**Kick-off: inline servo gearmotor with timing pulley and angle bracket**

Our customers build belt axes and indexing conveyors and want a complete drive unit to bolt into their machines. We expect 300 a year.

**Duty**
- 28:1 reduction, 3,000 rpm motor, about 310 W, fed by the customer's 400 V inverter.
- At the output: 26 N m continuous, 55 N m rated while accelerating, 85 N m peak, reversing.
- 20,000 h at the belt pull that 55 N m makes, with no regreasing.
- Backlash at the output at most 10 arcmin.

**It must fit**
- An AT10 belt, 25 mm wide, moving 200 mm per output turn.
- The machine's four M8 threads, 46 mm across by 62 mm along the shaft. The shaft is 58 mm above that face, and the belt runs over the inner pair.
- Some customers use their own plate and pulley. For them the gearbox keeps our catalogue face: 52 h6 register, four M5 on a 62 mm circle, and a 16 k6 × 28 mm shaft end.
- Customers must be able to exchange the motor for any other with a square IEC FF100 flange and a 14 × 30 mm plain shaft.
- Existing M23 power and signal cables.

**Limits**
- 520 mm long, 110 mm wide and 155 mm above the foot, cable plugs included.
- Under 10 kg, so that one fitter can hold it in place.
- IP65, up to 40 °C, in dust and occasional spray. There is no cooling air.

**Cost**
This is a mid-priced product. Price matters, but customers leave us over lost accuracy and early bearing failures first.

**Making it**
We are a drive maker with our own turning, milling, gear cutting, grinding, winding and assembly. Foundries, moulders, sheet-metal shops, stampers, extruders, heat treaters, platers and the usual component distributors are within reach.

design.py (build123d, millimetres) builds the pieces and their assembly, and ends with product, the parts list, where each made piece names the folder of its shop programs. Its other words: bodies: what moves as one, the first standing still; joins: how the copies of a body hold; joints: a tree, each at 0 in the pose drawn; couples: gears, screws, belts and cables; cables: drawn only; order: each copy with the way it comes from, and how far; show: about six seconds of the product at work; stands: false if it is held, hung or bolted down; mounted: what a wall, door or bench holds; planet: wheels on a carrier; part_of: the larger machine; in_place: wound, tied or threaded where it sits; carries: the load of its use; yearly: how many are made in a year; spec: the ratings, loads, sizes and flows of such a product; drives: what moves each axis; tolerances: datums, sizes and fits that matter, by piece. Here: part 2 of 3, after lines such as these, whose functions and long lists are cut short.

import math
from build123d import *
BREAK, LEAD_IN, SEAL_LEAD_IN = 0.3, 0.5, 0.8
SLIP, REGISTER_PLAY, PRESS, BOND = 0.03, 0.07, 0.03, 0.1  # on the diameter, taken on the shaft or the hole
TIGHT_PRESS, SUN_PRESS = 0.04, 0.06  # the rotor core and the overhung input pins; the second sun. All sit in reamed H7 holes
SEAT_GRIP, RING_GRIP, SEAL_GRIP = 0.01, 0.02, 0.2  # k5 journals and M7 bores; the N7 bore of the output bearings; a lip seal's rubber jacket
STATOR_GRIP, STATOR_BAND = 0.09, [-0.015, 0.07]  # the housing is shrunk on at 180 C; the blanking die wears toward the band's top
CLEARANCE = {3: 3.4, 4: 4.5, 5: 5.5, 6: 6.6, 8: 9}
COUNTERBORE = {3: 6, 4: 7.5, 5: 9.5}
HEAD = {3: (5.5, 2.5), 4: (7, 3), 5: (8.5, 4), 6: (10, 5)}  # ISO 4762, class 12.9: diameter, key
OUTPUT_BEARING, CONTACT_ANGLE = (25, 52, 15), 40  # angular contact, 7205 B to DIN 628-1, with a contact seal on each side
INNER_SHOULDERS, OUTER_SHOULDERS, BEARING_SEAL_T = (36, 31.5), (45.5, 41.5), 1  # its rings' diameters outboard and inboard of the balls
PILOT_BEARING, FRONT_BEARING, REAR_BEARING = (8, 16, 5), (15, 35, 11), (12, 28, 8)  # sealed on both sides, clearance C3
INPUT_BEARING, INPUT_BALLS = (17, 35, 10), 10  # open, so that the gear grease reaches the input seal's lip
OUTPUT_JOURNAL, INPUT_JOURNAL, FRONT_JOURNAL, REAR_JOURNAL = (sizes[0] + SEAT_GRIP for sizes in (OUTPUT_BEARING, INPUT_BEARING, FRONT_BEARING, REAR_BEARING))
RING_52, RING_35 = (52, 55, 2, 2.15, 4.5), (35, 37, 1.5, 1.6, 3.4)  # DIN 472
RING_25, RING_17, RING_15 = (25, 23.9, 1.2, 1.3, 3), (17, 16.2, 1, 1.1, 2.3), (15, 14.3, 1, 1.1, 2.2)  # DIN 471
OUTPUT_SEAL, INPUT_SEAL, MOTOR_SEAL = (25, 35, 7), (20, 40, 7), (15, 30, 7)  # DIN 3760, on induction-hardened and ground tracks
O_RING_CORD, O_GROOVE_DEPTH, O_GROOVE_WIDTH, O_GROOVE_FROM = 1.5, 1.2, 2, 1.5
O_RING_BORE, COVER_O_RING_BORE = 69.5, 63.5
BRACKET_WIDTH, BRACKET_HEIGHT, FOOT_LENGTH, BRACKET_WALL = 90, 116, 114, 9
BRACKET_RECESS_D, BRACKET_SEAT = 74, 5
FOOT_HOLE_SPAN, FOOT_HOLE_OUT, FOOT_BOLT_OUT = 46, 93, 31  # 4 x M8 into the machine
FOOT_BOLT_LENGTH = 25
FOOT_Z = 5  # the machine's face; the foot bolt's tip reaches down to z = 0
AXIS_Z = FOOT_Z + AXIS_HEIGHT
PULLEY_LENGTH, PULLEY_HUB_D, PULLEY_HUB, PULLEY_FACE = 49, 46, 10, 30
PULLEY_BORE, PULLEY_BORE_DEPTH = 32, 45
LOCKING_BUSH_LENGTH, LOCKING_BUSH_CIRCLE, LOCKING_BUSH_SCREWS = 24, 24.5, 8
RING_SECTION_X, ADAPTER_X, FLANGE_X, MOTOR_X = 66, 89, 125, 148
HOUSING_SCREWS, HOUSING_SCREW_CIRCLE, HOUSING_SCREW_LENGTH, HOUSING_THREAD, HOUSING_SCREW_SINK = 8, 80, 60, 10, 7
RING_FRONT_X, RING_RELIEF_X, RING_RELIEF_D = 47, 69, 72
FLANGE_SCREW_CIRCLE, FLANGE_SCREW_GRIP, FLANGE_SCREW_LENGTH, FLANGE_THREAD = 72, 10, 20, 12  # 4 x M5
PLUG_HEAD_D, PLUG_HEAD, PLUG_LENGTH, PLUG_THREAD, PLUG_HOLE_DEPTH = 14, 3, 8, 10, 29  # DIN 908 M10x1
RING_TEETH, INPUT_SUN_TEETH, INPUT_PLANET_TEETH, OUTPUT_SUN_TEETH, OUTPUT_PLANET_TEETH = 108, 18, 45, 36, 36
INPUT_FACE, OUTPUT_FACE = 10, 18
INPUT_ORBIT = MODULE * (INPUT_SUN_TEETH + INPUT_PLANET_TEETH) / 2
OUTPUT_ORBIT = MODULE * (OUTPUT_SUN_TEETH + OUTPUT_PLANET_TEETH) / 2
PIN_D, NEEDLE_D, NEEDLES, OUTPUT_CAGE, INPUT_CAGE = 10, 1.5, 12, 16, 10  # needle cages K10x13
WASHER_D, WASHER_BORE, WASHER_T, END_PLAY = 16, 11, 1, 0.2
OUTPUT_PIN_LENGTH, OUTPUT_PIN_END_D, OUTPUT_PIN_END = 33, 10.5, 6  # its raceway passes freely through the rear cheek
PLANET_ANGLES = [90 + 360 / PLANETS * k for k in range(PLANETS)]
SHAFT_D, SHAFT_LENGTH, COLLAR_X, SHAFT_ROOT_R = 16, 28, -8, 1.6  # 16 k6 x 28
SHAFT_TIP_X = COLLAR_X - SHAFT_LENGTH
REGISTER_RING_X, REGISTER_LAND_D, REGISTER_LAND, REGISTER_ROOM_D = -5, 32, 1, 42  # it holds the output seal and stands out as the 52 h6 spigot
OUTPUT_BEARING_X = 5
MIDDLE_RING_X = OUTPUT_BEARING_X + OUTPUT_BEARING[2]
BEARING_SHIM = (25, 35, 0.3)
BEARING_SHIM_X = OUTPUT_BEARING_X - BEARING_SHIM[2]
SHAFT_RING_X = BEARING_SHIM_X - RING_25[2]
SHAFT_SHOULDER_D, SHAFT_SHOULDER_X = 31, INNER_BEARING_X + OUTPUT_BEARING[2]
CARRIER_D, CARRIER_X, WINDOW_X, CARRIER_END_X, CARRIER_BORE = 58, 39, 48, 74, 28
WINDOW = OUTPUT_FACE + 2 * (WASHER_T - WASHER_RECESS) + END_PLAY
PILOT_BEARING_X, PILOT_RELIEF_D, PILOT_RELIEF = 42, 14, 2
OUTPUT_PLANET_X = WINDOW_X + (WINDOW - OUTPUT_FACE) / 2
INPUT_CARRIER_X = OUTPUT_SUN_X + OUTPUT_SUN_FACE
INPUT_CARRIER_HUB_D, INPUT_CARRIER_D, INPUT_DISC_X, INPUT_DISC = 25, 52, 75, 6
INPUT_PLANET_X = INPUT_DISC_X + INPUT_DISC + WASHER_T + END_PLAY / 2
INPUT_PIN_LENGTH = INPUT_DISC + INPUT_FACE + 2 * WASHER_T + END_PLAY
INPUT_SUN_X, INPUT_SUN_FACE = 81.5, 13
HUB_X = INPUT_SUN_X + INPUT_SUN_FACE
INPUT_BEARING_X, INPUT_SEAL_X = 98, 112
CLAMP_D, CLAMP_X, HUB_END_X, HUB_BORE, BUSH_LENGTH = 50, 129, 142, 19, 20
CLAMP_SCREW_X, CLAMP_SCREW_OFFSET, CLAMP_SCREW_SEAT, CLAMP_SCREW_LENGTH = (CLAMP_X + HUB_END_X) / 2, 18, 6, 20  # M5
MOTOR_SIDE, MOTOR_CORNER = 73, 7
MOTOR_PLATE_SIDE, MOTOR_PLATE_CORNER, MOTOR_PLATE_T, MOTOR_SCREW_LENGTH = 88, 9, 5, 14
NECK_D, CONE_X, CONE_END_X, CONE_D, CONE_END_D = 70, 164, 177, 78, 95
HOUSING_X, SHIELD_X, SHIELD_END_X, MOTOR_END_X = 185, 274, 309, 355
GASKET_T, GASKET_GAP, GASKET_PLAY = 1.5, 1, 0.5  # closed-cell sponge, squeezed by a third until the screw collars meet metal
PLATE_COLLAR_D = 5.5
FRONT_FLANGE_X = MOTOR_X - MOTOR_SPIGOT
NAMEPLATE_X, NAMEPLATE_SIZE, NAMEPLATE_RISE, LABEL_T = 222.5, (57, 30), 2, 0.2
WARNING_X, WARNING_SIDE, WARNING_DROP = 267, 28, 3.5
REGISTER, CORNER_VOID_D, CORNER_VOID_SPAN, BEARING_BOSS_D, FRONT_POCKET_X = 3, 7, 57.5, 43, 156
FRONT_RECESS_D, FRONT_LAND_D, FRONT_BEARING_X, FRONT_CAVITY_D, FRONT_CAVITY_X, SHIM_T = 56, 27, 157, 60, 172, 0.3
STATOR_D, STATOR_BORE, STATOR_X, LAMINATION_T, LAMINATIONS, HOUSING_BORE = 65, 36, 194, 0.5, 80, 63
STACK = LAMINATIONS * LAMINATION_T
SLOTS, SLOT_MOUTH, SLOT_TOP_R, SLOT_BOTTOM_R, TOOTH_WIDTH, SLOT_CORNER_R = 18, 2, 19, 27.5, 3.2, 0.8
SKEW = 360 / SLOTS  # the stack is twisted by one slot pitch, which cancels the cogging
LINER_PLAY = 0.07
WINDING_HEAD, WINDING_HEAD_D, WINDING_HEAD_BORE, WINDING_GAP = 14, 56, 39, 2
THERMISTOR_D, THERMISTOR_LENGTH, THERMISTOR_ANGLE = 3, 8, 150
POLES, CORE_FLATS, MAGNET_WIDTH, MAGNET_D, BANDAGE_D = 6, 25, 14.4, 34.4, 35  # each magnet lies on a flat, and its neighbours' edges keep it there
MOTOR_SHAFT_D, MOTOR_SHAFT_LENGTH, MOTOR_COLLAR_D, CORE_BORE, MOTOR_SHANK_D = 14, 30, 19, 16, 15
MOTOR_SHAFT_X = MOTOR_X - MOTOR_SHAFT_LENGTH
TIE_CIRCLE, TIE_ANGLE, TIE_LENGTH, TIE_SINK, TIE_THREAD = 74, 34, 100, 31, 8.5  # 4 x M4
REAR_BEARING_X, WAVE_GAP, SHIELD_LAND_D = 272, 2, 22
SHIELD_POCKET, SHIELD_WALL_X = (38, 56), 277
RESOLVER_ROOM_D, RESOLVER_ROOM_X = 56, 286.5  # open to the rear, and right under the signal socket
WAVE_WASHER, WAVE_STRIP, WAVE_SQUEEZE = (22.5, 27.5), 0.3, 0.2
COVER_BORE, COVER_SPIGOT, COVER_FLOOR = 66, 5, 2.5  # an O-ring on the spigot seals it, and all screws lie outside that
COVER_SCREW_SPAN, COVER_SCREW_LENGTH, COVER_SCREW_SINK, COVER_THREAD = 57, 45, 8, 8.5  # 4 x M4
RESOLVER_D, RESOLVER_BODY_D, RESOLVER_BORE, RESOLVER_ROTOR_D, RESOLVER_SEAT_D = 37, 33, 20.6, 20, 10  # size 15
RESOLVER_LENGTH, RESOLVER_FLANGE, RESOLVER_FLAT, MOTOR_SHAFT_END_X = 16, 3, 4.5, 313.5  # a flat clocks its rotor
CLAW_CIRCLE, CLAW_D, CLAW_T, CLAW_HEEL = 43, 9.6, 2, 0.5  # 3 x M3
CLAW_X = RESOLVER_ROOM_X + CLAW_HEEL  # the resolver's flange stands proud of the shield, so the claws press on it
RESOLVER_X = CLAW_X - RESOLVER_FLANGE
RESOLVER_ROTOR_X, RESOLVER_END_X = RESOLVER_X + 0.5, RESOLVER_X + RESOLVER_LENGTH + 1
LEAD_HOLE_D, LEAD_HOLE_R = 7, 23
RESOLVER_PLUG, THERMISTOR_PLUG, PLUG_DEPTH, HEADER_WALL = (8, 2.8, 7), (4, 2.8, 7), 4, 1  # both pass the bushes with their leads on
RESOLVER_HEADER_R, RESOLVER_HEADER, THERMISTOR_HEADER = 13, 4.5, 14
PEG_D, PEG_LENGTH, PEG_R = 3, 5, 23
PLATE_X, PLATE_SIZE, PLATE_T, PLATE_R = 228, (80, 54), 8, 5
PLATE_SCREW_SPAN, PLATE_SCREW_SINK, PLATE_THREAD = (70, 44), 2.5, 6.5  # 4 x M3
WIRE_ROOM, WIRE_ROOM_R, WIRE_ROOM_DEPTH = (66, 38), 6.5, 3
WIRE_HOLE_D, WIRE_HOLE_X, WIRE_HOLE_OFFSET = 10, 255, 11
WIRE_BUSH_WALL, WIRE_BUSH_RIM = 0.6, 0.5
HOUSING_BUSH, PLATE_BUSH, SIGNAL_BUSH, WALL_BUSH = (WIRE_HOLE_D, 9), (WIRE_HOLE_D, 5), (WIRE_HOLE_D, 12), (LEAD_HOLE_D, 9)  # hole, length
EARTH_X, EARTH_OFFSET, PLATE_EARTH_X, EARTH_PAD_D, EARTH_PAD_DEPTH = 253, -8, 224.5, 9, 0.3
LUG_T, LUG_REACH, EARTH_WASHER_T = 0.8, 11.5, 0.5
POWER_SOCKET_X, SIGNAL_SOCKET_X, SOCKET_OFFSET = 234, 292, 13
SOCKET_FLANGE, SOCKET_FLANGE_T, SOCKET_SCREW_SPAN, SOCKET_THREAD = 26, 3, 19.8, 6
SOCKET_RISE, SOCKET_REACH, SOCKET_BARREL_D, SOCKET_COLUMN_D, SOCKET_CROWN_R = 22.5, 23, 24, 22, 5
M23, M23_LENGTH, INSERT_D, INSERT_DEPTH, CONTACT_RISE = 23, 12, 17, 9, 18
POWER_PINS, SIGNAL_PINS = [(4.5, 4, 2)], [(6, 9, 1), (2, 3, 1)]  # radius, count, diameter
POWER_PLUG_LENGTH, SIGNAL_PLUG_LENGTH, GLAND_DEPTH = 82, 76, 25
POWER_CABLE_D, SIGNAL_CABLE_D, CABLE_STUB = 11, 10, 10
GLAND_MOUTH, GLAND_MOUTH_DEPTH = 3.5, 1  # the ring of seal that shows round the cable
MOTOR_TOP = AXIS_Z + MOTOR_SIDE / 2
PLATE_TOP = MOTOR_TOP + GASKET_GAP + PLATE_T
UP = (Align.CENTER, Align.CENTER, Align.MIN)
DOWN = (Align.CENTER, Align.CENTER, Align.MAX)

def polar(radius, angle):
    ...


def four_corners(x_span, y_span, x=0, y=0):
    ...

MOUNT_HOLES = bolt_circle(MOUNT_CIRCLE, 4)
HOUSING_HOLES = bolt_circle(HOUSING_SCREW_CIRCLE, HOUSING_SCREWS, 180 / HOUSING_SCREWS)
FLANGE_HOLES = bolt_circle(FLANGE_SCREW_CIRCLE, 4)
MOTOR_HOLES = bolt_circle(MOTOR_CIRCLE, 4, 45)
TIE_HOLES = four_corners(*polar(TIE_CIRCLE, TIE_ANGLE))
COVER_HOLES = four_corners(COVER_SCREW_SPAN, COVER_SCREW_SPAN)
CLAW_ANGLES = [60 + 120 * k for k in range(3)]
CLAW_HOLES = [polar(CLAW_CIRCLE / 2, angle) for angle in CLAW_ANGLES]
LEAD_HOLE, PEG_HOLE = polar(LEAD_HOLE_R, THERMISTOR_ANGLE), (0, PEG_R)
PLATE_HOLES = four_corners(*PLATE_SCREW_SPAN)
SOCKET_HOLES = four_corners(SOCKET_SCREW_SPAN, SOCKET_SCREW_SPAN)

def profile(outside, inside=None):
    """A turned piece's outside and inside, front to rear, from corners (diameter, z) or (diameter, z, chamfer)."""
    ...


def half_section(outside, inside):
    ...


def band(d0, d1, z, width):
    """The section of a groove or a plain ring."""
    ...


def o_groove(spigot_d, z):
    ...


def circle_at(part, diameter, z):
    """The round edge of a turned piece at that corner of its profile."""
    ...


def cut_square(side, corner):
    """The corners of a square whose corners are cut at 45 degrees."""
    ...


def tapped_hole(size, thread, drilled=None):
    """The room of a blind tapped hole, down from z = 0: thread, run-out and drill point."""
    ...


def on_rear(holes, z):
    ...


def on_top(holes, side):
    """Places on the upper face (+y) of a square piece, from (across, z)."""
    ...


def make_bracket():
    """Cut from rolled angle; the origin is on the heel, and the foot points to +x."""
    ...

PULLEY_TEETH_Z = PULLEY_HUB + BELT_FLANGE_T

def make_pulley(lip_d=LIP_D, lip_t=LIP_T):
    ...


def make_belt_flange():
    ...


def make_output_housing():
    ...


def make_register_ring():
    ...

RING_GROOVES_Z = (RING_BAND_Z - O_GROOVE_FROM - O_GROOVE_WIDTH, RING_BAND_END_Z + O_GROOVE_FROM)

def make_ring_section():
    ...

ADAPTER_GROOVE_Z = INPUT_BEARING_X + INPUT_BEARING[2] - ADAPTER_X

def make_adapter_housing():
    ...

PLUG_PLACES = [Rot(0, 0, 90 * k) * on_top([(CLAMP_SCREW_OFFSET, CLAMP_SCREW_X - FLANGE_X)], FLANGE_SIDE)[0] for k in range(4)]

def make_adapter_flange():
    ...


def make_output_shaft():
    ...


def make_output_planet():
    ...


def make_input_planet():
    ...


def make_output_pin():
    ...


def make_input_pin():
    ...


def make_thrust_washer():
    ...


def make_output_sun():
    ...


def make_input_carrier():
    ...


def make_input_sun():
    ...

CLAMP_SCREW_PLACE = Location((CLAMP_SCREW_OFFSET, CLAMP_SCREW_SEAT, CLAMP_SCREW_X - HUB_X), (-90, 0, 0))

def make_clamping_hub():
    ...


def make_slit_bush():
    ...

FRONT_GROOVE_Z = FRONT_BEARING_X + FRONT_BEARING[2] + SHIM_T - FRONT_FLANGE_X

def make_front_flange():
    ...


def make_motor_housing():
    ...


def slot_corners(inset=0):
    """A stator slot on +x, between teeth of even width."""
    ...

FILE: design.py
def slot_sketch(inset=0):
    with BuildSketch() as slot:
        Polygon(*slot_corners(inset), align=None)
        fillet(slot.vertices().group_by(Axis.X)[-1], SLOT_CORNER_R)
    return slot.sketch


def skew_at(z):
    """How far the stack is twisted at z from its front."""
    return SKEW * (z / STACK - 0.5)


def make_lamination():
    slot = slot_sketch()
    with BuildPart() as lamination:
        with BuildSketch():
            Circle((STATOR_D + STATOR_GRIP) / 2)
            Circle(STATOR_BORE / 2, mode=Mode.SUBTRACT)
            with PolarLocations(0, SLOTS):
                add(slot, mode=Mode.SUBTRACT)
            with PolarLocations(SLOT_TOP_R, SLOTS):
                Rectangle(2 * SLOT_MOUTH, SLOT_MOUTH, mode=Mode.SUBTRACT)
        extrude(amount=LAMINATION_T)
    return lamination.part


def motor_shaft_profile():
    z = lambda x: x - MOTOR_SHAFT_X
    collar, core, shank, resolver = z(FRONT_BEARING_X + FRONT_BEARING[2]), z(STATOR_X), z(STATOR_X + STACK), z(RESOLVER_ROTOR_X)
    thread, end = resolver + RESOLVER_LENGTH - LEAD_IN, z(MOTOR_SHAFT_END_X)
    return profile([(MOTOR_SHAFT_D, 0, LEAD_IN), (MOTOR_SHAFT_D, MOTOR_SHAFT_LENGTH), (FRONT_JOURNAL, MOTOR_SHAFT_LENGTH + 1), (FRONT_JOURNAL, collar),
                    (MOTOR_COLLAR_D, collar, BREAK), (MOTOR_COLLAR_D, core, BREAK), (CORE_BORE + TIGHT_PRESS, core), (CORE_BORE + TIGHT_PRESS, shank - 1),
                    (MOTOR_SHANK_D, shank), (MOTOR_SHANK_D, z(REAR_BEARING_X), BREAK), (REAR_JOURNAL, z(REAR_BEARING_X)), (REAR_JOURNAL, resolver, BREAK),
                    (RESOLVER_SEAT_D - SLIP, resolver), (RESOLVER_SEAT_D - SLIP, thread, BREAK), (8, thread), (8, end, SEAL_LEAD_IN)])


MOTOR_SHAFT_GROOVE_Z = FRONT_BEARING_X - RING_15[3] - MOTOR_SHAFT_X


def make_motor_shaft():
    with BuildPart() as shaft:
        revolve(half_section(*motor_shaft_profile()), Axis.Z)
        revolve(band(RING_15[1], RING_15[0] + 1, MOTOR_SHAFT_GROOVE_Z, RING_15[3]), Axis.Z, mode=Mode.SUBTRACT)
        with Locations((RESOLVER_FLAT - SLIP, 0, RESOLVER_ROTOR_X - MOTOR_SHAFT_X)):
            Box(RESOLVER_SEAT_D, RESOLVER_SEAT_D, RESOLVER_LENGTH, align=(Align.MIN, Align.CENTER, Align.MIN), mode=Mode.SUBTRACT)
    return shaft.part


def rotor_core_bore():
    return [(CORE_BORE + 2 * LEAD_IN, 0), (CORE_BORE, LEAD_IN), (CORE_BORE, STACK)]


def make_rotor_core():
    with BuildPart() as core:
        with BuildSketch():
            RegularPolygon(CORE_FLATS / 2, POLES, major_radius=False)
        extrude(amount=STACK)
        revolve(half_section(*profile(rotor_core_bore())), Axis.Z, mode=Mode.SUBTRACT)
    return core.part


SHIELD_FRONT_X = SHIELD_X - REGISTER
SHIELD_FACE_Z = SHIELD_END_X - SHIELD_FRONT_X
SHIELD_LENGTH, SHIELD_GROOVE_Z = SHIELD_FACE_Z + COVER_SPIGOT, SHIELD_FACE_Z + O_GROOVE_FROM
SHIELD_WALL_Z, RESOLVER_ROOM_Z = SHIELD_WALL_X - SHIELD_FRONT_X, RESOLVER_ROOM_X - SHIELD_FRONT_X
SHIELD_SOCKET = (-SOCKET_OFFSET, SIGNAL_SOCKET_X - SHIELD_FRONT_X)
SHIELD_SOCKET_HOLES = four_corners(SOCKET_SCREW_SPAN, SOCKET_SCREW_SPAN, *SHIELD_SOCKET)


def rear_shield_profile():
    """As turned, before the square is cut."""
    seat_end, resolver = REAR_BEARING_X + REAR_BEARING[2] + WAVE_GAP - SHIELD_FRONT_X, RESOLVER_X - SHIELD_FRONT_X
    return profile([(HOUSING_BORE - REGISTER_PLAY, 0, LEAD_IN), (HOUSING_BORE - REGISTER_PLAY, REGISTER), (CONE_END_D, REGISTER), (CONE_END_D, SHIELD_FACE_Z),
                    (COVER_BORE - SLIP, SHIELD_FACE_Z), (COVER_BORE - SLIP, SHIELD_LENGTH, LEAD_IN)],
                   [(REAR_BEARING[1], 0, LEAD_IN), (REAR_BEARING[1], seat_end), (SHIELD_LAND_D, seat_end), (SHIELD_LAND_D, resolver), (RESOLVER_D, resolver),
                    (RESOLVER_D, RESOLVER_ROOM_Z, BREAK), (RESOLVER_ROOM_D, RESOLVER_ROOM_Z), (RESOLVER_ROOM_D, SHIELD_LENGTH, LEAD_IN)])


def make_rear_shield():
    cover_hole, socket_hole = tapped_hole(4, COVER_THREAD), tapped_hole(3, SOCKET_THREAD, SOCKET_THREAD + 1)
    with BuildPart() as shield:
        with BuildSketch():
            Polygon(*cut_square(MOTOR_SIDE, MOTOR_CORNER), align=None)
        extrude(amount=SHIELD_LENGTH)
        revolve(half_section(*rear_shield_profile()), Axis.Z, mode=Mode.INTERSECT)
        revolve(o_groove(COVER_BORE, SHIELD_GROOVE_Z), Axis.Z, mode=Mode.SUBTRACT)
        revolve(band(*SHIELD_POCKET, 0, SHIELD_WALL_Z), Axis.Z, mode=Mode.SUBTRACT)
        with Locations(*on_rear(TIE_HOLES, SHIELD_FACE_Z)):
            CounterBoreHole(CLEARANCE[4] / 2, COUNTERBORE[4] / 2, TIE_SINK)
        with Locations(*on_rear(COVER_HOLES, SHIELD_FACE_Z)):
            add(cover_hole, mode=Mode.SUBTRACT)
        for holes, diameter in ((CLAW_HOLES, 3), ([LEAD_HOLE], LEAD_HOLE_D), ([PEG_HOLE], PEG_D)):
            with Locations(*on_rear(holes, RESOLVER_ROOM_Z)):
                Hole(diameter / 2, RESOLVER_ROOM_Z)
        with Locations(*on_top(SHIELD_SOCKET_HOLES, MOTOR_SIDE)):
            add(socket_hole, mode=Mode.SUBTRACT)
        with Locations(*on_top([SHIELD_SOCKET], MOTOR_SIDE)):
            Hole(WIRE_HOLE_D / 2, MOTOR_SIDE / 4)
    return shield.part


COVER_LENGTH = MOTOR_END_X - SHIELD_END_X


def make_rear_cover():
    with BuildPart() as cover:
        with BuildSketch():
            Polygon(*cut_square(MOTOR_SIDE, MOTOR_CORNER), align=None)
        extrude(amount=COVER_LENGTH)
        chamfer(cover.edges().group_by(Axis.Z)[-1], LEAD_IN)
        Cylinder(COVER_BORE / 2, COVER_LENGTH - COVER_FLOOR, align=UP, mode=Mode.SUBTRACT)
        chamfer(circle_at(cover, COVER_BORE, 0), SEAL_LEAD_IN)
        with Locations(*on_rear(COVER_HOLES, COVER_LENGTH)):
            CounterBoreHole(CLEARANCE[4] / 2, COUNTERBORE[4] / 2, COVER_SCREW_SINK)
        chamfer(cover.edges().filter_by(GeomType.CIRCLE).group_by(Axis.Z)[-1], BREAK)
    return cover.part


PLATE_SOCKET = (POWER_SOCKET_X - PLATE_X, SOCKET_OFFSET)
PLATE_EARTH = (PLATE_EARTH_X - PLATE_X, SOCKET_OFFSET)  # the socket's flange seal covers it
PLATE_SOCKET_HOLES = four_corners(SOCKET_SCREW_SPAN, SOCKET_SCREW_SPAN, *PLATE_SOCKET)


def make_connector_plate():
    with BuildPart() as plate:
        with BuildSketch():
            RectangleRounded(*PLATE_SIZE, PLATE_R)
        extrude(amount=PLATE_T)
        chamfer(plate.edges().group_by(Axis.Z)[-1], SEAL_LEAD_IN)
        with BuildSketch():
            RectangleRounded(*WIRE_ROOM, WIRE_ROOM_R)
        extrude(amount=WIRE_ROOM_DEPTH, mode=Mode.SUBTRACT)
        with Locations(*PLATE_HOLES):
            Cylinder(PLATE_COLLAR_D / 2, GASKET_GAP, align=DOWN)
        with Locations(*on_rear(PLATE_HOLES, PLATE_T)):
            CounterBoreHole(CLEARANCE[3] / 2, COUNTERBORE[3] / 2, PLATE_SCREW_SINK)
        with Locations(*on_rear(PLATE_SOCKET_HOLES, PLATE_T)):
            Hole(3 / 2)
        with Locations(*on_rear([PLATE_EARTH], PLATE_T)):
            Hole(4 / 2)
        with Locations(*on_rear([PLATE_SOCKET], PLATE_T)):
            Hole(WIRE_HOLE_D / 2)
    return plate.part


def make_plate_gasket():
    with BuildPart() as gasket:
        with BuildSketch():
            RectangleRounded(*PLATE_SIZE, PLATE_R)
            RectangleRounded(*WIRE_ROOM, WIRE_ROOM_R, mode=Mode.SUBTRACT)
            with Locations(*PLATE_HOLES):
                Circle((PLATE_COLLAR_D + GASKET_PLAY) / 2, mode=Mode.SUBTRACT)
        extrude(amount=GASKET_T)
    return gasket.part


# ---- Bought pieces
def make_ring(bore, outside, width):
    # A washer, shim or sleeve; the lock washers are drawn flat, without split or teeth
    with BuildPart() as ring:
        revolve(band(bore, outside, 0, width), Axis.Z)
    return ring.part


def make_claw():
    """Its toe (-x) lies on the resolver's flange, its heel on the shield."""
    with BuildPart() as claw:
        revolve(band(CLEARANCE[3], CLAW_D, -CLAW_HEEL, CLAW_HEEL + CLAW_T), Axis.Z)
        with Locations((HEAD[3][0] / 2, 0)):
            Box(CLAW_D, CLAW_D, CLAW_HEEL, align=(Align.MAX, Align.CENTER, Align.MAX), mode=Mode.SUBTRACT)
    return claw.part


def make_cap_screw(size, length, head=None):
    head_d, key, height = head or (*HEAD[size], size)
    with BuildPart() as screw:
        revolve(half_section(*profile([(size, -length, 0.12 * size), (size, 0), (head_d, 0), (head_d, height, 0.1 * size)])), Axis.Z)
        with BuildSketch(Plane.XY.offset(height)):
            RegularPolygon(key / 2, 6, major_radius=False)
        extrude(amount=-0.55 * height, mode=Mode.SUBTRACT)
    return screw.part


def make_button_screw():
    with BuildPart() as screw:
        revolve(half_section(*profile([(4, -6, LEAD_IN), (4, 0), (7.6, 0), (7.6, 0.4), (6.4, 1.3), (3.4, 2.2)])), Axis.Z)
        with BuildSketch(Plane.XY.offset(2.2)):
            RegularPolygon(2.5 / 2, 6, major_radius=False)
        extrude(amount=-1.3, mode=Mode.SUBTRACT)
    return screw.part


def make_hexagon(flats, height, bore=0, shank=None):
    """A nut, or with shank = (size, length) a bolt."""
    with BuildPart() as hexagon:
        with BuildSketch():
            RegularPolygon(flats / 2, 6, major_radius=False)
        extrude(amount=height)
        corners = profile([(flats, 0), (1.2 * flats, 0.07 * flats), (1.2 * flats, height - 0.07 * flats), (flats, height)], [(bore, 0), (bore, height)])
        revolve(half_section(*corners), Axis.Z, mode=Mode.INTERSECT)
        if shank:
            revolve(half_section(*profile([(shank[0], -shank[1], 0.6), (shank[0], 0)])), Axis.Z)
    return hexagon.part


def make_lock_nut():
    """M8, with its nylon insert in a collar."""
    hexagon = make_hexagon(13, 6.8, 8)
    with BuildPart() as nut:
        add(hexagon)
        revolve(half_section(*profile([(12.2, 6.8), (12.2, 9.2, 0.9)], [(8, 6.8), (8, 9.2)])), Axis.Z)
    return nut.part


def race_d(bearing):
    return round(bearing[0] + 0.32 * (bearing[1] - bearing[0]), 1)


def raceway(bearing, play):
    """The section of the ball track."""
    bore, outside, width = bearing
    with BuildSketch(Plane.XZ) as track:
        with Locations(((bore + outside) / 4, width / 2)):
            Circle(0.14 * (outside - bore) + play)
    return track.sketch


def make_inner_ring(bearing):
    bore, _, width = bearing
    with BuildPart() as ring:
        revolve(half_section(*profile([(race_d(bearing), 0), (race_d(bearing), width)], [(bore, 0, BREAK), (bore, width, BREAK)])), Axis.Z)
        revolve(raceway(bearing, SLIP), Axis.Z, mode=Mode.SUBTRACT)
    return ring.part


def make_outer_ring(bearing):
    # The balls and both seals are one solid with the ring
    _, outside, width = bearing
    lip, land = race_d(bearing) + 0.1, outside - 0.25 * (outside - bearing[0])
    with BuildPart() as ring:
        revolve(half_section(*profile([(outside, 0, BREAK), (outside, width, BREAK)],
                                      [(land, 0), (land, BREAK), (lip, BREAK), (lip, width - BREAK), (land, width - BREAK), (land, width)])), Axis.Z)
        revolve(raceway(bearing, 0), Axis.Z)
    return ring.part


def make_angular_inner_ring():
    """Its high shoulder lies at z = 0, which faces away from the other bearing of the pair."""
    (bore, _, width), (high, low) = OUTPUT_BEARING, INNER_SHOULDERS
    with BuildPart() as ring:
        revolve(half_section(*profile([(high, 0), (high, width / 2), (low, width / 2), (low, width)], [(bore, 0, BREAK), (bore, width, BREAK)])), Axis.Z)
        revolve(raceway(OUTPUT_BEARING, SLIP), Axis.Z, mode=Mode.SUBTRACT)
    return ring.part


def make_angular_outer_ring():
    """Its low shoulder lies at z = 0; the high one is its back, toward the other bearing of the pair."""
    # The balls and both seals are one solid with the ring
    (_, outside, width), (low, high) = OUTPUT_BEARING, OUTER_SHOULDERS
    with BuildPart() as ring:
        revolve(half_section(*profile([(outside, 0, BREAK), (outside, width, BREAK)], [(low, 0), (low, width / 2), (high, width / 2), (high, width)])), Axis.Z)
        revolve(raceway(OUTPUT_BEARING, 0), Axis.Z)
        for track, land, z in zip(INNER_SHOULDERS, OUTER_SHOULDERS, (BREAK, width - BREAK - BEARING_SEAL_T)):
            revolve(band(track + 0.1, land, z, BEARING_SEAL_T), Axis.Z)
    return ring.part


def make_open_outer_ring(bearing, balls):
    # The balls are one solid with the ring, and their cage is left off
    bore, outside, width = bearing
    land = outside - 0.3 * (outside - bore)
    with BuildPart() as ring:
        revolve(half_section(*profile([(outside, 0, BREAK), (outside, width, BREAK)], [(land, 0), (land, width)])), Axis.Z)
        with Locations((0, 0, width / 2)), PolarLocations((bore + outside) / 4, balls):
            Sphere(0.14 * (outside - bore), rotation=(0, 0, 180))
    return ring.part


def make_needle_cage(width):
    with BuildPart() as cage:
        revolve(band(PIN_D + 0.6, PIN_D + 2 * NEEDLE_D - 0.6, 0, width), Axis.Z)
        with Locations((0, 0, 1)), PolarLocations((PIN_D + NEEDLE_D) / 2, NEEDLES):
            Cylinder(NEEDLE_D / 2, width - 2, align=UP)
    return cage.part


def make_retaining_ring(ring):
    """Open on +x, with a plier hole in each lug."""
    seat, groove, thickness, _, width = ring
    way = 1 if groove < seat else -1
    lug_r, gap = groove / 2 + way * 0.7 * width, 0.12 * seat
    with BuildPart() as clip:
        with BuildSketch():
            Circle(max(groove / 2, groove / 2 + way * width))
            Circle(min(groove / 2, groove / 2 + way * width), mode=Mode.SUBTRACT)
            with Locations(*(polar(lug_r, side * math.degrees((gap / 2 + 0.55 * width) / lug_r)) for side in (-1, 1))):
                Circle(0.6 * width)
                Circle(0.25 * width, mode=Mode.SUBTRACT)
            Rectangle(seat, gap, align=(Align.MIN, Align.CENTER), mode=Mode.SUBTRACT)
        extrude(amount=thickness)
    return clip.part


def make_lip_seal(seal, dust_lip=False):
    """The lip and the open side face z = 0; a dust lip keeps a filling of grease at it."""
    bore, outside, width = seal[0], seal[1] + SEAL_GRIP, seal[2]
    heel = [(bore + 1.5, width - 1.5), (bore, width - 0.5), (bore, width)] if dust_lip else [(bore + 1.5, width)]
    section = half_section([(outside - 1, 0), (outside, LEAD_IN), (outside, width - LEAD_IN), (outside - 1, width)],
                           [(outside - 3, 0), (outside - 3, width - 1.5), (bore + 4, width - 1.5), (bore + 4, 1), (bore + 1.5, 1),
                            (bore - 0.2, 2), (bore - 0.2, 2.3), (bore + 1.5, 4), *heel])
    with BuildPart() as ring:
        revolve(section, Axis.Z)
    return ring.part


def make_o_ring(bore):
    with BuildPart() as ring:
        Torus((bore + O_RING_CORD) / 2, O_RING_CORD / 2)
    return ring.part


def make_wave_washer():
    """Three waves, drawn a little higher than the gap that they press in."""
    swing = (WAVE_GAP + WAVE_SQUEEZE - WAVE_STRIP) / 2
    rims = [Edge.make_spline([(*polar(d / 2, a), swing * (1 + math.cos(math.radians(3 * a)))) for a in range(0, 360, 15)], periodic=True) for d in WAVE_WASHER]
    with BuildPart() as washer:
        add(Solid.extrude(Face.make_surface_from_curves(*rims), (0, 0, WAVE_STRIP)))
    return washer.part


def make_locking_bush():
    """Keyless cone bush 16 x 32, as tightened; z = 0 is the face that its M4 screws bear on."""
    with BuildPart() as bush:
        revolve(half_section(*profile([(PULLEY_BORE + PRESS, 0, LEAD_IN), (PULLEY_BORE + PRESS, LOCKING_BUSH_LENGTH, LEAD_IN)],
                                      [(SHAFT_D - PRESS, 0), (SHAFT_D - PRESS, LOCKING_BUSH_LENGTH, LEAD_IN)])), Axis.Z)
        Box(PULLEY_BORE, 1, LOCKING_BUSH_LENGTH, align=(Align.MIN, Align.CENTER, Align.MIN), mode=Mode.SUBTRACT)
        with PolarLocations(LOCKING_BUSH_CIRCLE / 2, LOCKING_BUSH_SCREWS, 180 / LOCKING_BUSH_SCREWS):
            Cylinder(HEAD[4][0] / 2, 4, align=DOWN)
        with BuildSketch(Plane.XY.offset(-4)):
            with PolarLocations(LOCKING_BUSH_CIRCLE / 2, LOCKING_BUSH_SCREWS, 180 / LOCKING_BUSH_SCREWS):
                RegularPolygon(HEAD[4][1] / 2, 6, major_radius=False)
        extrude(amount=2, mode=Mode.SUBTRACT)
    return bush.part


def make_coil_side():
    """The lined copper in one skewed slot, from head to head."""
    section, start, length = slot_sketch(LINER_PLAY), -WINDING_GAP - 1, STACK + 2 * (WINDING_GAP + 1)
    with BuildPart() as side:
        for z in (start + length * k / 4 for k in range(5)):
            with BuildSketch(Plane.XY.offset(z)):
                add(section, rotation=skew_at(z))
        loft()
    return side.part


def make_winding():
    """Eighteen coil sides and the two winding heads; z = 0 is the stack's front."""
    side = make_coil_side()
    with BuildPart() as winding:
        with PolarLocations(0, SLOTS):
            add(side)
        with BuildSketch(Plane.XZ):
            middle = (WINDING_HEAD_D + WINDING_HEAD_BORE) / 4
            with Locations((middle, -WINDING_GAP - WINDING_HEAD / 2), (middle, STACK + WINDING_GAP + WINDING_HEAD / 2)):
                RectangleRounded((WINDING_HEAD_D - WINDING_HEAD_BORE) / 2, WINDING_HEAD, 2.5)
        revolve(axis=Axis.Z)
    return winding.part


def make_thermistor():
    with BuildPart() as bead:
        Box(THERMISTOR_D, THERMISTOR_LENGTH, THERMISTOR_D, align=UP)
        fillet(bead.edges().group_by(Axis.Z)[-1], 1)
    return bead.part


def make_magnet():
    """Flat below and round above; it lies on the core's +y flat."""
    with BuildPart() as magnet:
        with BuildSketch():
            Circle(MAGNET_D / 2)
            with Locations((0, (CORE_FLATS + BOND) / 2)):
                Rectangle(MAGNET_WIDTH, MAGNET_D, align=(Align.CENTER, Align.MIN), mode=Mode.INTERSECT)
        extrude(amount=STACK)
    return magnet.part


def make_inside_plug(size):
    """A lead's plug, keyed by its cut corner; z = 0 is its nose."""
    width, height, length = size
    with BuildPart() as plug:
        Box(width + SLIP, height + SLIP, length, align=UP)
        chamfer(plug.edges().filter_by(Axis.Z).sort_by_distance((width, height, 0))[0], SEAL_LEAD_IN)
    return plug.part


def make_header(size, length):
    """The shroud that such a plug is pushed into."""
    width, height, _ = size
    with BuildPart() as header:
        Box(width + 2 * HEADER_WALL, height + 2 * HEADER_WALL, length, align=UP)
        with BuildSketch(Plane.XY.offset(length)) as mouth:
            Rectangle(width, height)
            chamfer(mouth.vertices().sort_by_distance((width, height, 0))[0], SEAL_LEAD_IN)
        extrude(amount=-PLUG_DEPTH, mode=Mode.SUBTRACT)
    return header.part

def make_thermistor_socket():
    header = make_header(THERMISTOR_PLUG, THERMISTOR_HEADER)
    with BuildPart() as socket:
        add(header)
        revolve(half_section(*profile([(PEG_D + BOND, -PEG_LENGTH, LEAD_IN), (PEG_D + BOND, 0)])), Axis.Z)
    return socket.part


def make_resolver_stator():
    length, header = RESOLVER_END_X - RESOLVER_X, make_header(RESOLVER_PLUG, RESOLVER_HEADER)
    section = profile([(RESOLVER_D - SLIP, 0, BREAK), (RESOLVER_D - SLIP, RESOLVER_FLANGE), (RESOLVER_BODY_D, RESOLVER_FLANGE), (RESOLVER_BODY_D, length, BREAK)],
                      [(RESOLVER_BORE, 0), (RESOLVER_BORE, length)])
    with BuildPart() as stator:
        revolve(half_section(*section), Axis.Z)
        with Locations((0, RESOLVER_HEADER_R, length)):
            add(header)
    return stator.part


def make_resolver_rotor():
    with BuildPart() as rotor:
        with BuildSketch():
            Circle(RESOLVER_ROTOR_D / 2)
            Circle(RESOLVER_SEAT_D / 2, mode=Mode.SUBTRACT)
            with Locations((RESOLVER_FLAT, 0)):
                Rectangle(1, RESOLVER_SEAT_D / 2, align=(Align.MIN, Align.CENTER))
        extrude(amount=RESOLVER_LENGTH)
    return rotor.part


def make_earth_lug():
    with BuildPart() as lug:
        with BuildSketch():
            Circle(4)
            Rectangle(9, 3.5, align=(Align.MAX, Align.CENTER))
            Circle(4.3 / 2, mode=Mode.SUBTRACT)
        extrude(amount=LUG_T)
        with Locations((-LUG_REACH, 0, 0)):
            Box(5, 3.5, 3, align=(Align.MIN, Align.CENTER, Align.MIN))
    return lug.part


def make_wire_bush(hole, length):
    """Lines a lead hole; its rim lies on z = 0."""
    shank, rim, bore = hole + PRESS, hole + 2 * WIRE_BUSH_WALL, hole - 2 * WIRE_BUSH_WALL
    with BuildPart() as bush:
        revolve(half_section(*profile([(shank, -length, BREAK), (shank, 0), (rim, 0), (rim, WIRE_BUSH_RIM)], [(bore, -length), (bore, WIRE_BUSH_RIM, BREAK)])), Axis.Z)
    return bush.part


def make_socket(pins):
    """Angled M23 receptacle: it stands on z = 0 and points to -x."""
    mouth = Plane(origin=(-SOCKET_REACH - M23_LENGTH, 0, SOCKET_RISE), x_dir=(0, 1, 0), z_dir=(1, 0, 0))
    top, back = SOCKET_RISE + SOCKET_BARREL_D / 2, SOCKET_COLUMN_D / 2
    with BuildPart() as socket:
        with Locations(mouth):
            Cylinder(SOCKET_BARREL_D / 2, SOCKET_REACH + M23_LENGTH + back, align=UP)
        with BuildSketch():
            Circle(SOCKET_BARREL_D / 2 + 0.2)
            Rectangle(SOCKET_REACH, 2 * SOCKET_BARREL_D, align=(Align.MAX, Align.CENTER))
        extrude(amount=top + 1, mode=Mode.INTERSECT)
        Cylinder(back, SOCKET_RISE, align=UP)
        with BuildSketch(Plane.XZ):
            with Locations((back - SOCKET_CROWN_R, top + 0.1 - SOCKET_CROWN_R)):
                Rectangle(back, back, align=Align.MIN)
                Circle(SOCKET_CROWN_R, mode=Mode.SUBTRACT)
        extrude(amount=back + 1, both=True, mode=Mode.SUBTRACT)
        with Locations(*SOCKET_HOLES):
            Cylinder(COUNTERBORE[3] / 2, top, align=UP, mode=Mode.SUBTRACT)
        with BuildSketch():
            RectangleRounded(SOCKET_FLANGE, SOCKET_FLANGE, 3)
            with Locations(*SOCKET_HOLES):
                Circle(CLEARANCE[3] / 2, mode=Mode.SUBTRACT)
        extrude(amount=SOCKET_FLANGE_T)
        with Locations(mouth):
            Cylinder(M23 / 2, M23_LENGTH, align=UP)
            with Locations((0, 0, M23_LENGTH)):
                Cylinder(SOCKET_FLANGE / 2, 3, align=UP)
            Cylinder(INSERT_D / 2, INSERT_DEPTH, align=UP, mode=Mode.SUBTRACT)
            with Locations((0, INSERT_D / 2)):
                Box(2, 1.6, INSERT_DEPTH, align=UP)
            for radius, count, diameter in pins:
                with Locations((0, 0, 2)), PolarLocations(radius, count):
                    Cylinder(diameter / 2, INSERT_DEPTH - 2, align=UP)
        Cylinder(WIRE_HOLE_D / 2 + 1, CONTACT_RISE, align=UP, mode=Mode.SUBTRACT)
    return socket.part


def plug_hollows(pins, length, cable_d):
    """Inside a plug whose nut ends on z = 0: the thread, the keyed insert's contacts and the gland."""
    bottom = -M23_LENGTH - LEAD_IN
    with BuildPart() as hollows:
        Cylinder(M23 / 2, -bottom, align=DOWN)
        with Locations((0, 0, bottom)):
            Cylinder(INSERT_D / 2 - 0.1, INSERT_DEPTH, align=UP, mode=Mode.SUBTRACT)
            with Locations((0, INSERT_D / 2)):
                Box(2.2, 2, INSERT_DEPTH, align=UP)
            for radius, count, diameter in pins:
                with PolarLocations(radius, count):
                    Cylinder(diameter / 2, INSERT_DEPTH, align=UP)
        with Locations((0, 0, -length)):
            Cylinder(cable_d / 2, GLAND_DEPTH, align=UP)
            Cylinder((cable_d + GLAND_MOUTH) / 2, GLAND_MOUTH_DEPTH, align=UP)
    return hollows.part


def make_power_plug():
    hollows, end = plug_hollows(POWER_PINS, POWER_PLUG_LENGTH, POWER_CABLE_D), -POWER_PLUG_LENGTH
    shell = profile([(16, end), (24, end + 1, 1), (24, end + 4), (26, end + 4, SEAL_LEAD_IN), (26, -62), (24.5, -62), (24.5, -61), (27, -61, BREAK), (27, -22, BREAK),
                     (25, -22), (25, -21.5), (27, -21.5, BREAK), (27, 0, BREAK)])
    with BuildPart() as plug:
        revolve(half_section(*shell), Axis.Z)
        for start, length in ((-61, 39), (-21.5, 21.5)):
            with BuildSketch(Plane.XY.offset(start)):
                with PolarLocations(25, 12):
                    Circle(12)
            extrude(amount=length, mode=Mode.SUBTRACT)
        with Locations((0, 0, end)), PolarLocations(11.5, 2, 35):  # spanner flats on the gland cap
            Box(5, 20, 7, align=(Align.MIN, Align.CENTER, Align.MIN), mode=Mode.SUBTRACT)
        add(hollows, mode=Mode.SUBTRACT)
    return plug.part


def make_signal_plug():
    hollows, end = plug_hollows(SIGNAL_PINS, SIGNAL_PLUG_LENGTH, SIGNAL_CABLE_D), -SIGNAL_PLUG_LENGTH
    gland_nut = make_hexagon(23, 11)
    shell = profile([(21, end, 2), (21, -58), (24, -58, LEAD_IN), (24, -50, LEAD_IN), (21.5, -50), (21.5, -48), (24, -48, LEAD_IN), (24, -20), (26, -20, LEAD_IN), (26, 0, LEAD_IN)])
    with BuildPart() as plug:
        revolve(half_section(*shell), Axis.Z)
        for z in (-31, -27, -23):
            revolve(band(22.6, 25, z, 1.2), Axis.Z, mode=Mode.SUBTRACT)
        with Locations((0, 0, end + 6)):
            add(gland_nut)
        with BuildSketch(Plane.XY.offset(-18)):
            with PolarLocations(13.6, 18):
                Circle(1.3)
        extrude(amount=15, mode=Mode.SUBTRACT)
        add(hollows, mode=Mode.SUBTRACT)
    return plug.part


def make_cable_end(diameter, cores):
    """The cut-off cable in a plug's gland; z = 0 is the cut."""
    with BuildPart() as cable:
        Cylinder(diameter / 2, CABLE_STUB + GLAND_DEPTH, align=UP)
        with PolarLocations(0.26 * diameter, cores):
            Cylinder(0.65 * diameter / cores, LEAD_IN, align=DOWN)
    return cable.part


def make_nameplate():
    with BuildPart() as label:
        with BuildSketch():
            RectangleRounded(*NAMEPLATE_SIZE, 2)
        extrude(amount=LABEL_T)
    return label.part


def make_warning_label():
    with BuildPart() as label:
        with BuildSketch() as triangle:
            RegularPolygon(WARNING_SIDE / math.sqrt(3), 3, rotation=90)
            fillet(triangle.vertices(), 1.5)
        extrude(amount=LABEL_T)
    return label.part


# ---- Places
def on_axis(x, turn=0, across=(0, 0), reverse=False):
    """A piece's z along the drive's axis at station x; its x points to +y and its y up, before it is turned."""
    return Pos(x, 0, AXIS_Z) * Plane.YZ.location * Pos(*across) * Rot(0, 0, turn) * Rot(180 * reverse, 0, 0)


def on_planets(x, orbit):
    return [on_axis(x, angle, polar(orbit, angle)) for angle in PLANET_ANGLES]


def on_side(x, rise):
    return Location((x, -MOTOR_SIDE / 2, AXIS_Z + rise), (90, 0, 0))


PULLEY_X = COLLAR_X - PULLEY_LENGTH
OUTPUT_BEARING_PLACES = [on_axis(OUTPUT_BEARING_X), on_axis(SHAFT_SHOULDER_X, reverse=True)]
POWER_SOCKET_AT, SIGNAL_SOCKET_AT = (POWER_SOCKET_X, SOCKET_OFFSET, PLATE_TOP), (SIGNAL_SOCKET_X, -SOCKET_OFFSET, MOTOR_TOP)
EARTH_PLACES = [Pos(EARTH_X, EARTH_OFFSET, MOTOR_TOP - EARTH_PAD_DEPTH), Location((PLATE_EARTH_X, SOCKET_OFFSET, MOTOR_TOP + GASKET_GAP + WIRE_ROOM_DEPTH), (180, 0, 0))]
RESOLVER_PLUG_X, THERMISTOR_PLUG_X = RESOLVER_END_X + RESOLVER_HEADER - PLUG_DEPTH, RESOLVER_ROOM_X + THERMISTOR_HEADER - PLUG_DEPTH
WINDING_END_X = STATOR_X + STACK + WINDING_GAP + WINDING_HEAD
WINDING_R = (WINDING_HEAD_D + WINDING_HEAD_BORE) / 4


def on_socket(at, back=0):
    return Pos(at) * Pos(-SOCKET_REACH - back, 0, SOCKET_RISE) * Plane.YZ.location


if __name__ == "__main__":
    belt_flange, washer, lamination, magnet = make_belt_flange(), make_thrust_washer(), make_lamination(), make_magnet()
    output_planet, input_planet, output_pin, input_pin = make_output_planet(), make_input_planet(), make_output_pin(), make_input_pin()
    output_cage, input_cage = make_needle_cage(OUTPUT_CAGE), make_needle_cage(INPUT_CAGE)
    output_inner, output_outer, o_ring = make_angular_inner_ring(), make_angular_outer_ring(), make_o_ring(O_RING_BORE)
    mount_screw, housing_screw, flange_screw = make_cap_screw(5, 14), make_cap_screw(4, HOUSING_SCREW_LENGTH), make_cap_screw(5, FLANGE_SCREW_LENGTH)
    motor_screw, tie_screw, cover_screw = make_cap_screw(6, MOTOR_SCREW_LENGTH), make_cap_screw(4, TIE_LENGTH), make_cap_screw(4, COVER_SCREW_LENGTH)
    plate_screw, small_screw, claw = make_cap_screw(3, 12), make_cap_screw(3, 8), make_claw()
    access_plug = make_cap_screw(10, PLUG_LENGTH, (PLUG_HEAD_D, 5, PLUG_HEAD))
    earth_washer, earth_lug, earth_screw = make_ring(4.3, 8, EARTH_WASHER_T), make_earth_lug(), make_button_screw()
    assembly = Compound(children=[
        Pos(0, 0, FOOT_Z) * Rot(0, 0, 180) * make_bracket(),  # Bracket-1
        Pos(-FOOT_BOLT_OUT, -FOOT_HOLE_SPAN / 2, FOOT_Z + BRACKET_WALL) * make_ring(8.1, 12.7, 2),  # Spring washer-1
        Pos(-FOOT_BOLT_OUT, -FOOT_HOLE_SPAN / 2, FOOT_BOLT_LENGTH) * make_hexagon(13, 5.3, shank=(8, FOOT_BOLT_LENGTH)),  # Foot bolt-1
        *[on_axis(-BRACKET_SEAT, across=hole, reverse=True) * mount_screw for hole in MOUNT_HOLES],  # Mounting screw
        on_axis(PULLEY_X) * make_pulley(),  # Pulley-1
        on_axis(PULLEY_X + PULLEY_TEETH_Z, reverse=True) * belt_flange,  # Belt flange-1
        on_axis(PULLEY_X + PULLEY_TEETH_Z + PULLEY_FACE) * belt_flange,  # Belt flange-2
        on_axis(PULLEY_X + PULLEY_BORE_DEPTH - LOCKING_BUSH_LENGTH) * make_locking_bush(),  # Locking bush-1
        on_axis(0) * make_output_housing(),  # Output housing-1
        on_axis(REGISTER_RING_X) * make_register_ring(),  # Register ring-1
        on_axis(REGISTER_RING_X + OUTPUT_SEAL[2], reverse=True) * make_lip_seal(OUTPUT_SEAL, dust_lip=True),  # Output seal-1
        on_axis(RING_FRONT_X) * make_ring_section(),  # Ring section-1
        on_axis(ADAPTER_X) * make_adapter_housing(),  # Adapter housing-1
        on_axis(FLANGE_X) * make_adapter_flange(),  # Adapter flange-1
        *[on_axis(RING_FRONT_X + z + O_GROOVE_WIDTH / 2) * o_ring for z in RING_GROOVES_Z],  # O-ring
        *[on_axis(FLANGE_X - HOUSING_SCREW_SINK, across=hole) * housing_screw for hole in HOUSING_HOLES],  # Housing screw
        *[on_axis(FLANGE_X + FLANGE_SCREW_GRIP, across=hole) * flange_screw for hole in FLANGE_HOLES],  # Flange screw
        *[on_axis(FLANGE_X) * place * access_plug for place in PLUG_PLACES],  # Access plug
        on_axis(SHAFT_TIP_X) * make_output_shaft(),  # Output shaft-1
        *[place * output_inner for place in OUTPUT_BEARING_PLACES],  # Output bearing inner
        *[place * output_outer for place in OUTPUT_BEARING_PLACES],  # Output bearing outer
        on_axis(MIDDLE_RING_X, 90) * make_retaining_ring(RING_52),  # Output bore ring-1
        on_axis(BEARING_SHIM_X) * make_ring(BEARING_SHIM[0] + BOND, *BEARING_SHIM[1:]),  # Output bearing shim-1
        on_axis(SHAFT_RING_X, 90) * make_retaining_ring(RING_25),  # Output shaft ring-1
        *[place * output_pin for place in on_planets(CARRIER_END_X - OUTPUT_PIN_LENGTH, OUTPUT_ORBIT)],  # Output pin
        *[place * output_planet for place in on_planets(OUTPUT_PLANET_X, OUTPUT_ORBIT)],  # Output planet
        *[place * output_cage for place in on_planets(OUTPUT_PLANET_X + (OUTPUT_FACE - OUTPUT_CAGE) / 2, OUTPUT_ORBIT)],  # Output needle cage
        *[place * washer for x in (WINDOW_X, WINDOW_X + WINDOW - WASHER_T) for place in on_planets(x, OUTPUT_ORBIT)],  # Thrust washer
        on_axis(PILOT_BEARING_X) * make_inner_ring(PILOT_BEARING),  # Pilot bearing inner-1
        on_axis(PILOT_BEARING_X) * make_outer_ring(PILOT_BEARING),  # Pilot bearing outer-1
        on_axis(PILOT_BEARING_X, PLANET_ANGLES[0] + 180 / OUTPUT_SUN_TEETH) * make_output_sun(),  # Output sun-1
        on_axis(INPUT_CARRIER_X) * make_input_carrier(),  # Input carrier-1
        *[place * input_pin for place in on_planets(INPUT_DISC_X, INPUT_ORBIT)],  # Input pin
        *[place * input_planet for place in on_planets(INPUT_PLANET_X, INPUT_ORBIT)],  # Input planet
        *[place * input_cage for place in on_planets(INPUT_PLANET_X, INPUT_ORBIT)],  # Input needle cage
        *[place * washer for z in (INPUT_DISC, INPUT_PIN_LENGTH - WASHER_T) for place in on_planets(INPUT_DISC_X + z, INPUT_ORBIT)],  # Thrust washer
        on_axis(INPUT_SUN_X, PLANET_ANGLES[0]) * make_input_sun(),  # Input sun-1
        on_axis(HUB_X) * make_clamping_hub(),  # Clamping hub-1
        on_axis(HUB_END_X - BUSH_LENGTH) * make_slit_bush(),  # Slit bush-1
        on_axis(HUB_X) * CLAMP_SCREW_PLACE * make_cap_screw(5, CLAMP_SCREW_LENGTH),  # Clamp screw-1
        on_axis(INPUT_BEARING_X) * make_inner_ring(INPUT_BEARING),  # Input bearing inner-1
        on_axis(INPUT_BEARING_X) * make_open_outer_ring(INPUT_BEARING, INPUT_BALLS),  # Input bearing outer-1
        on_axis(ADAPTER_X + ADAPTER_GROOVE_Z, 90) * make_retaining_ring(RING_35),  # Input bore ring-1
        on_axis(INPUT_BEARING_X - RING_17[2], 90) * make_retaining_ring(RING_17),  # Hub ring-1
        on_axis(INPUT_SEAL_X) * make_lip_seal(INPUT_SEAL),  # Input seal-1
        on_axis(FRONT_FLANGE_X) * make_front_flange(),  # Front flange-1
        *[on_axis(MOTOR_X + MOTOR_PLATE_T, across=hole) * motor_screw for hole in MOTOR_HOLES],  # Motor screw
        on_axis(MOTOR_X) * make_lip_seal(MOTOR_SEAL, dust_lip=True),  # Motor seal-1
        on_axis(FRONT_BEARING_X) * make_inner_ring(FRONT_BEARING),  # Front bearing inner-1
        on_axis(FRONT_BEARING_X) * make_outer_ring(FRONT_BEARING),  # Front bearing outer-1
        on_axis(FRONT_BEARING_X + FRONT_BEARING[2]) * make_ring(25, FRONT_BEARING[1] - 0.2, SHIM_T),  # Shim-1
        on_axis(FRONT_FLANGE_X + FRONT_GROOVE_Z, 90) * make_retaining_ring(RING_35),  # Motor bore ring-1
        on_axis(FRONT_BEARING_X - RING_15[2], 90) * make_retaining_ring(RING_15),  # Motor shaft ring-1
        on_axis(HOUSING_X) * make_motor_housing(),  # Motor housing-1
        *[on_axis(STATOR_X + k * LAMINATION_T, skew_at((k + 0.5) * LAMINATION_T)) * lamination for k in range(LAMINATIONS)],  # Lamination
        on_axis(STATOR_X) * make_winding(),  # Stator winding-1
        on_axis(WINDING_END_X, THERMISTOR_ANGLE, polar(WINDING_R, THERMISTOR_ANGLE)) * make_thermistor(),  # Thermistor-1
        on_axis(MOTOR_SHAFT_X) * make_motor_shaft(),  # Motor shaft-1
        on_axis(STATOR_X) * make_rotor_core(),  # Rotor core-1
        *[on_axis(STATOR_X, 360 / POLES * k) * magnet for k in range(POLES)],  # Rotor magnet
        on_axis(STATOR_X) * make_ring(MAGNET_D, BANDAGE_D, STACK),  # Rotor bandage-1
        on_axis(REAR_BEARING_X) * make_inner_ring(REAR_BEARING),  # Rear bearing inner-1
        on_axis(REAR_BEARING_X) * make_outer_ring(REAR_BEARING),  # Rear bearing outer-1
        on_axis(REAR_BEARING_X + REAR_BEARING[2] - WAVE_SQUEEZE / 2) * make_wave_washer(),  # Wave washer-1
        on_axis(SHIELD_FRONT_X) * make_rear_shield(),  # Rear shield-1
        *[on_axis(SHIELD_END_X - TIE_SINK, across=hole) * tie_screw for hole in TIE_HOLES],  # Tie screw
        on_axis(RESOLVER_X) * make_resolver_stator(),  # Resolver stator-1
        on_axis(RESOLVER_ROTOR_X) * make_resolver_rotor(),  # Resolver rotor-1
        on_axis(RESOLVER_ROTOR_X + RESOLVER_LENGTH) * make_ring(8.4, 16, 1.6),  # Resolver washer-1
        on_axis(RESOLVER_ROTOR_X + RESOLVER_LENGTH + 1.6) * make_lock_nut(),  # Resolver nut-1
        *[on_axis(CLAW_X, angle, hole) * claw for angle, hole in zip(CLAW_ANGLES, CLAW_HOLES)],  # Resolver claw
        *[on_axis(CLAW_X + CLAW_T, across=hole) * small_screw for hole in CLAW_HOLES],  # Claw screw
        on_axis(RESOLVER_PLUG_X, across=(0, RESOLVER_HEADER_R)) * make_inside_plug(RESOLVER_PLUG),  # Resolver plug-1
        on_axis(RESOLVER_ROOM_X, across=PEG_HOLE) * make_thermistor_socket(),  # Thermistor socket-1
        on_axis(THERMISTOR_PLUG_X, across=PEG_HOLE) * make_inside_plug(THERMISTOR_PLUG),  # Thermistor plug-1
        on_axis(SHIELD_END_X + O_GROOVE_FROM + O_GROOVE_WIDTH / 2) * make_o_ring(COVER_O_RING_BORE),  # Cover O-ring-1
        on_axis(SHIELD_END_X) * make_rear_cover(),  # Rear cover-1
        *[on_axis(MOTOR_END_X - COVER_SCREW_SINK, across=hole) * cover_screw for hole in COVER_HOLES],  # Cover screw
        *[place * earth_washer for place in EARTH_PLACES],  # Earth washer
        *[place * Pos(0, 0, EARTH_WASHER_T) * earth_lug for place in EARTH_PLACES],  # Earth lug
        *[place * Pos(0, 0, EARTH_WASHER_T + LUG_T) * earth_screw for place in EARTH_PLACES],  # Earth screw
        Pos(WIRE_HOLE_X, WIRE_HOLE_OFFSET, MOTOR_TOP) * make_wire_bush(*HOUSING_BUSH),  # Housing wire bush-1
        Pos(POWER_SOCKET_AT) * make_wire_bush(*PLATE_BUSH),  # Plate wire bush-1
        Pos(SIGNAL_SOCKET_AT) * make_wire_bush(*SIGNAL_BUSH),  # Shield top wire bush-1
        on_axis(RESOLVER_ROOM_X, across=LEAD_HOLE) * make_wire_bush(*WALL_BUSH),  # Shield wall wire bush-1
        Pos(PLATE_X, 0, MOTOR_TOP - (GASKET_T - GASKET_GAP) / 2) * make_plate_gasket(),  # Plate gasket-1
        Pos(PLATE_X, 0, MOTOR_TOP + GASKET_GAP) * make_connector_plate(),  # Connector plate-1
        *[Pos(PLATE_X + x, y, PLATE_TOP - PLATE_SCREW_SINK) * plate_screw for x, y in PLATE_HOLES],  # Plate screw
        Pos(POWER_SOCKET_AT) * make_socket(POWER_PINS),  # Power socket-1
        Pos(SIGNAL_SOCKET_AT) * make_socket(SIGNAL_PINS),  # Signal socket-1
        *[Pos(at) * Pos(x, y, SOCKET_FLANGE_T) * small_screw for at in (POWER_SOCKET_AT, SIGNAL_SOCKET_AT) for x, y in SOCKET_HOLES],  # Socket screw
        on_socket(POWER_SOCKET_AT) * make_power_plug(),  # Power plug-1
        on_socket(SIGNAL_SOCKET_AT) * make_signal_plug(),  # Signal plug-1
        on_socket(POWER_SOCKET_AT, POWER_PLUG_LENGTH + CABLE_STUB) * make_cable_end(POWER_CABLE_D, 4),  # Power cable-1
        on_socket(SIGNAL_SOCKET_AT, SIGNAL_PLUG_LENGTH + CABLE_STUB) * make_cable_end(SIGNAL_CABLE_D, 5),  # Signal cable-1
        on_side(NAMEPLATE_X, NAMEPLATE_RISE) * make_nameplate(),  # Nameplate-1
        on_side(WARNING_X, -WARNING_DROP) * make_warning_label(),  # Warning label-1
    ])


# ---- The product
def copies(name, count, first=1):
    return [f"{name}-{k}" for k in range(first, first + count)]


def made(name, material, finish, **more):
    return {name: {"folder": name.lower().replace(" ", "_"), "material": material, "finish": finish, **more}}


def bought(name, what, finish=None, material=None, grams=None, **more):
    given = {"bought": what, "finish": finish, "material": material, "grams": grams, **more}
    return {name: {key: value for key, value in given.items() if value is not None}}


def bearing(name, what, grams):
    return {**bought(f"{name} inner", what, "steel", grams=round(0.3 * grams, 1)), **bought(f"{name} outer", what, "steel", grams=round(0.7 * grams, 1))}


def clip(name, what):
    return bought(name, f"circlip {what}", "blackened steel", "spring steel", flexible=True)


def wire_bush(name, size):
    return bought(f"{name} wire bush", f"insulating bush for a {size[0]} mm hole, {size[1]} long", "white plastic", "PA6")


def put(what, way, travel):
    return {"put": [what] if isinstance(what, str) else what, "from": way, "travel": travel}


def rings(name, k=1):
    return [f"{name} inner-{k}", f"{name} outer-{k}"]


def hinge(name, on, across=(0, 0), x=0):
    return {"name": name, "type": "hinge", "on": on, "moves": name, "at": [x, across[0], AXIS_Z + across[1]], "axis": [1, 0, 0]}


def lead(d, colour, *points):
    return {"d": d, "finish": f"{colour} plastic", "through": [["frame", list(point), list(way)] for point, way in points]}


def fits(*seats):
    """Round faces (diameter, z, band) that are held to another band than the shop's usual one."""
    return {"features": [{"at": [0, 0, z], "d": d, "size": size} for d, z, size in seats]}


def in_motor(x, across):
    return x, across[0], AXIS_Z + across[1]


FRONT, REAR, ABOVE, BELOW, FAR, NEAR = [-1, 0, 0], [1, 0, 0], [0, 0, 1], [0, 0, -1], [0, 1, 0], [0, -1, 0]
WIRE_LEVEL, WIRE_BEND, THIN_BEND = MOTOR_TOP + 2, 6, 3.5
RESOLVER_LOOP_X, RESOLVER_BEND, RESOLVER_LANE = RESOLVER_PLUG_X + RESOLVER_PLUG[2], 7, (-14, 18)
THERMISTOR_LOOP_X, THERMISTOR_LOOP = THERMISTOR_PLUG_X + THERMISTOR_PLUG[2], 20
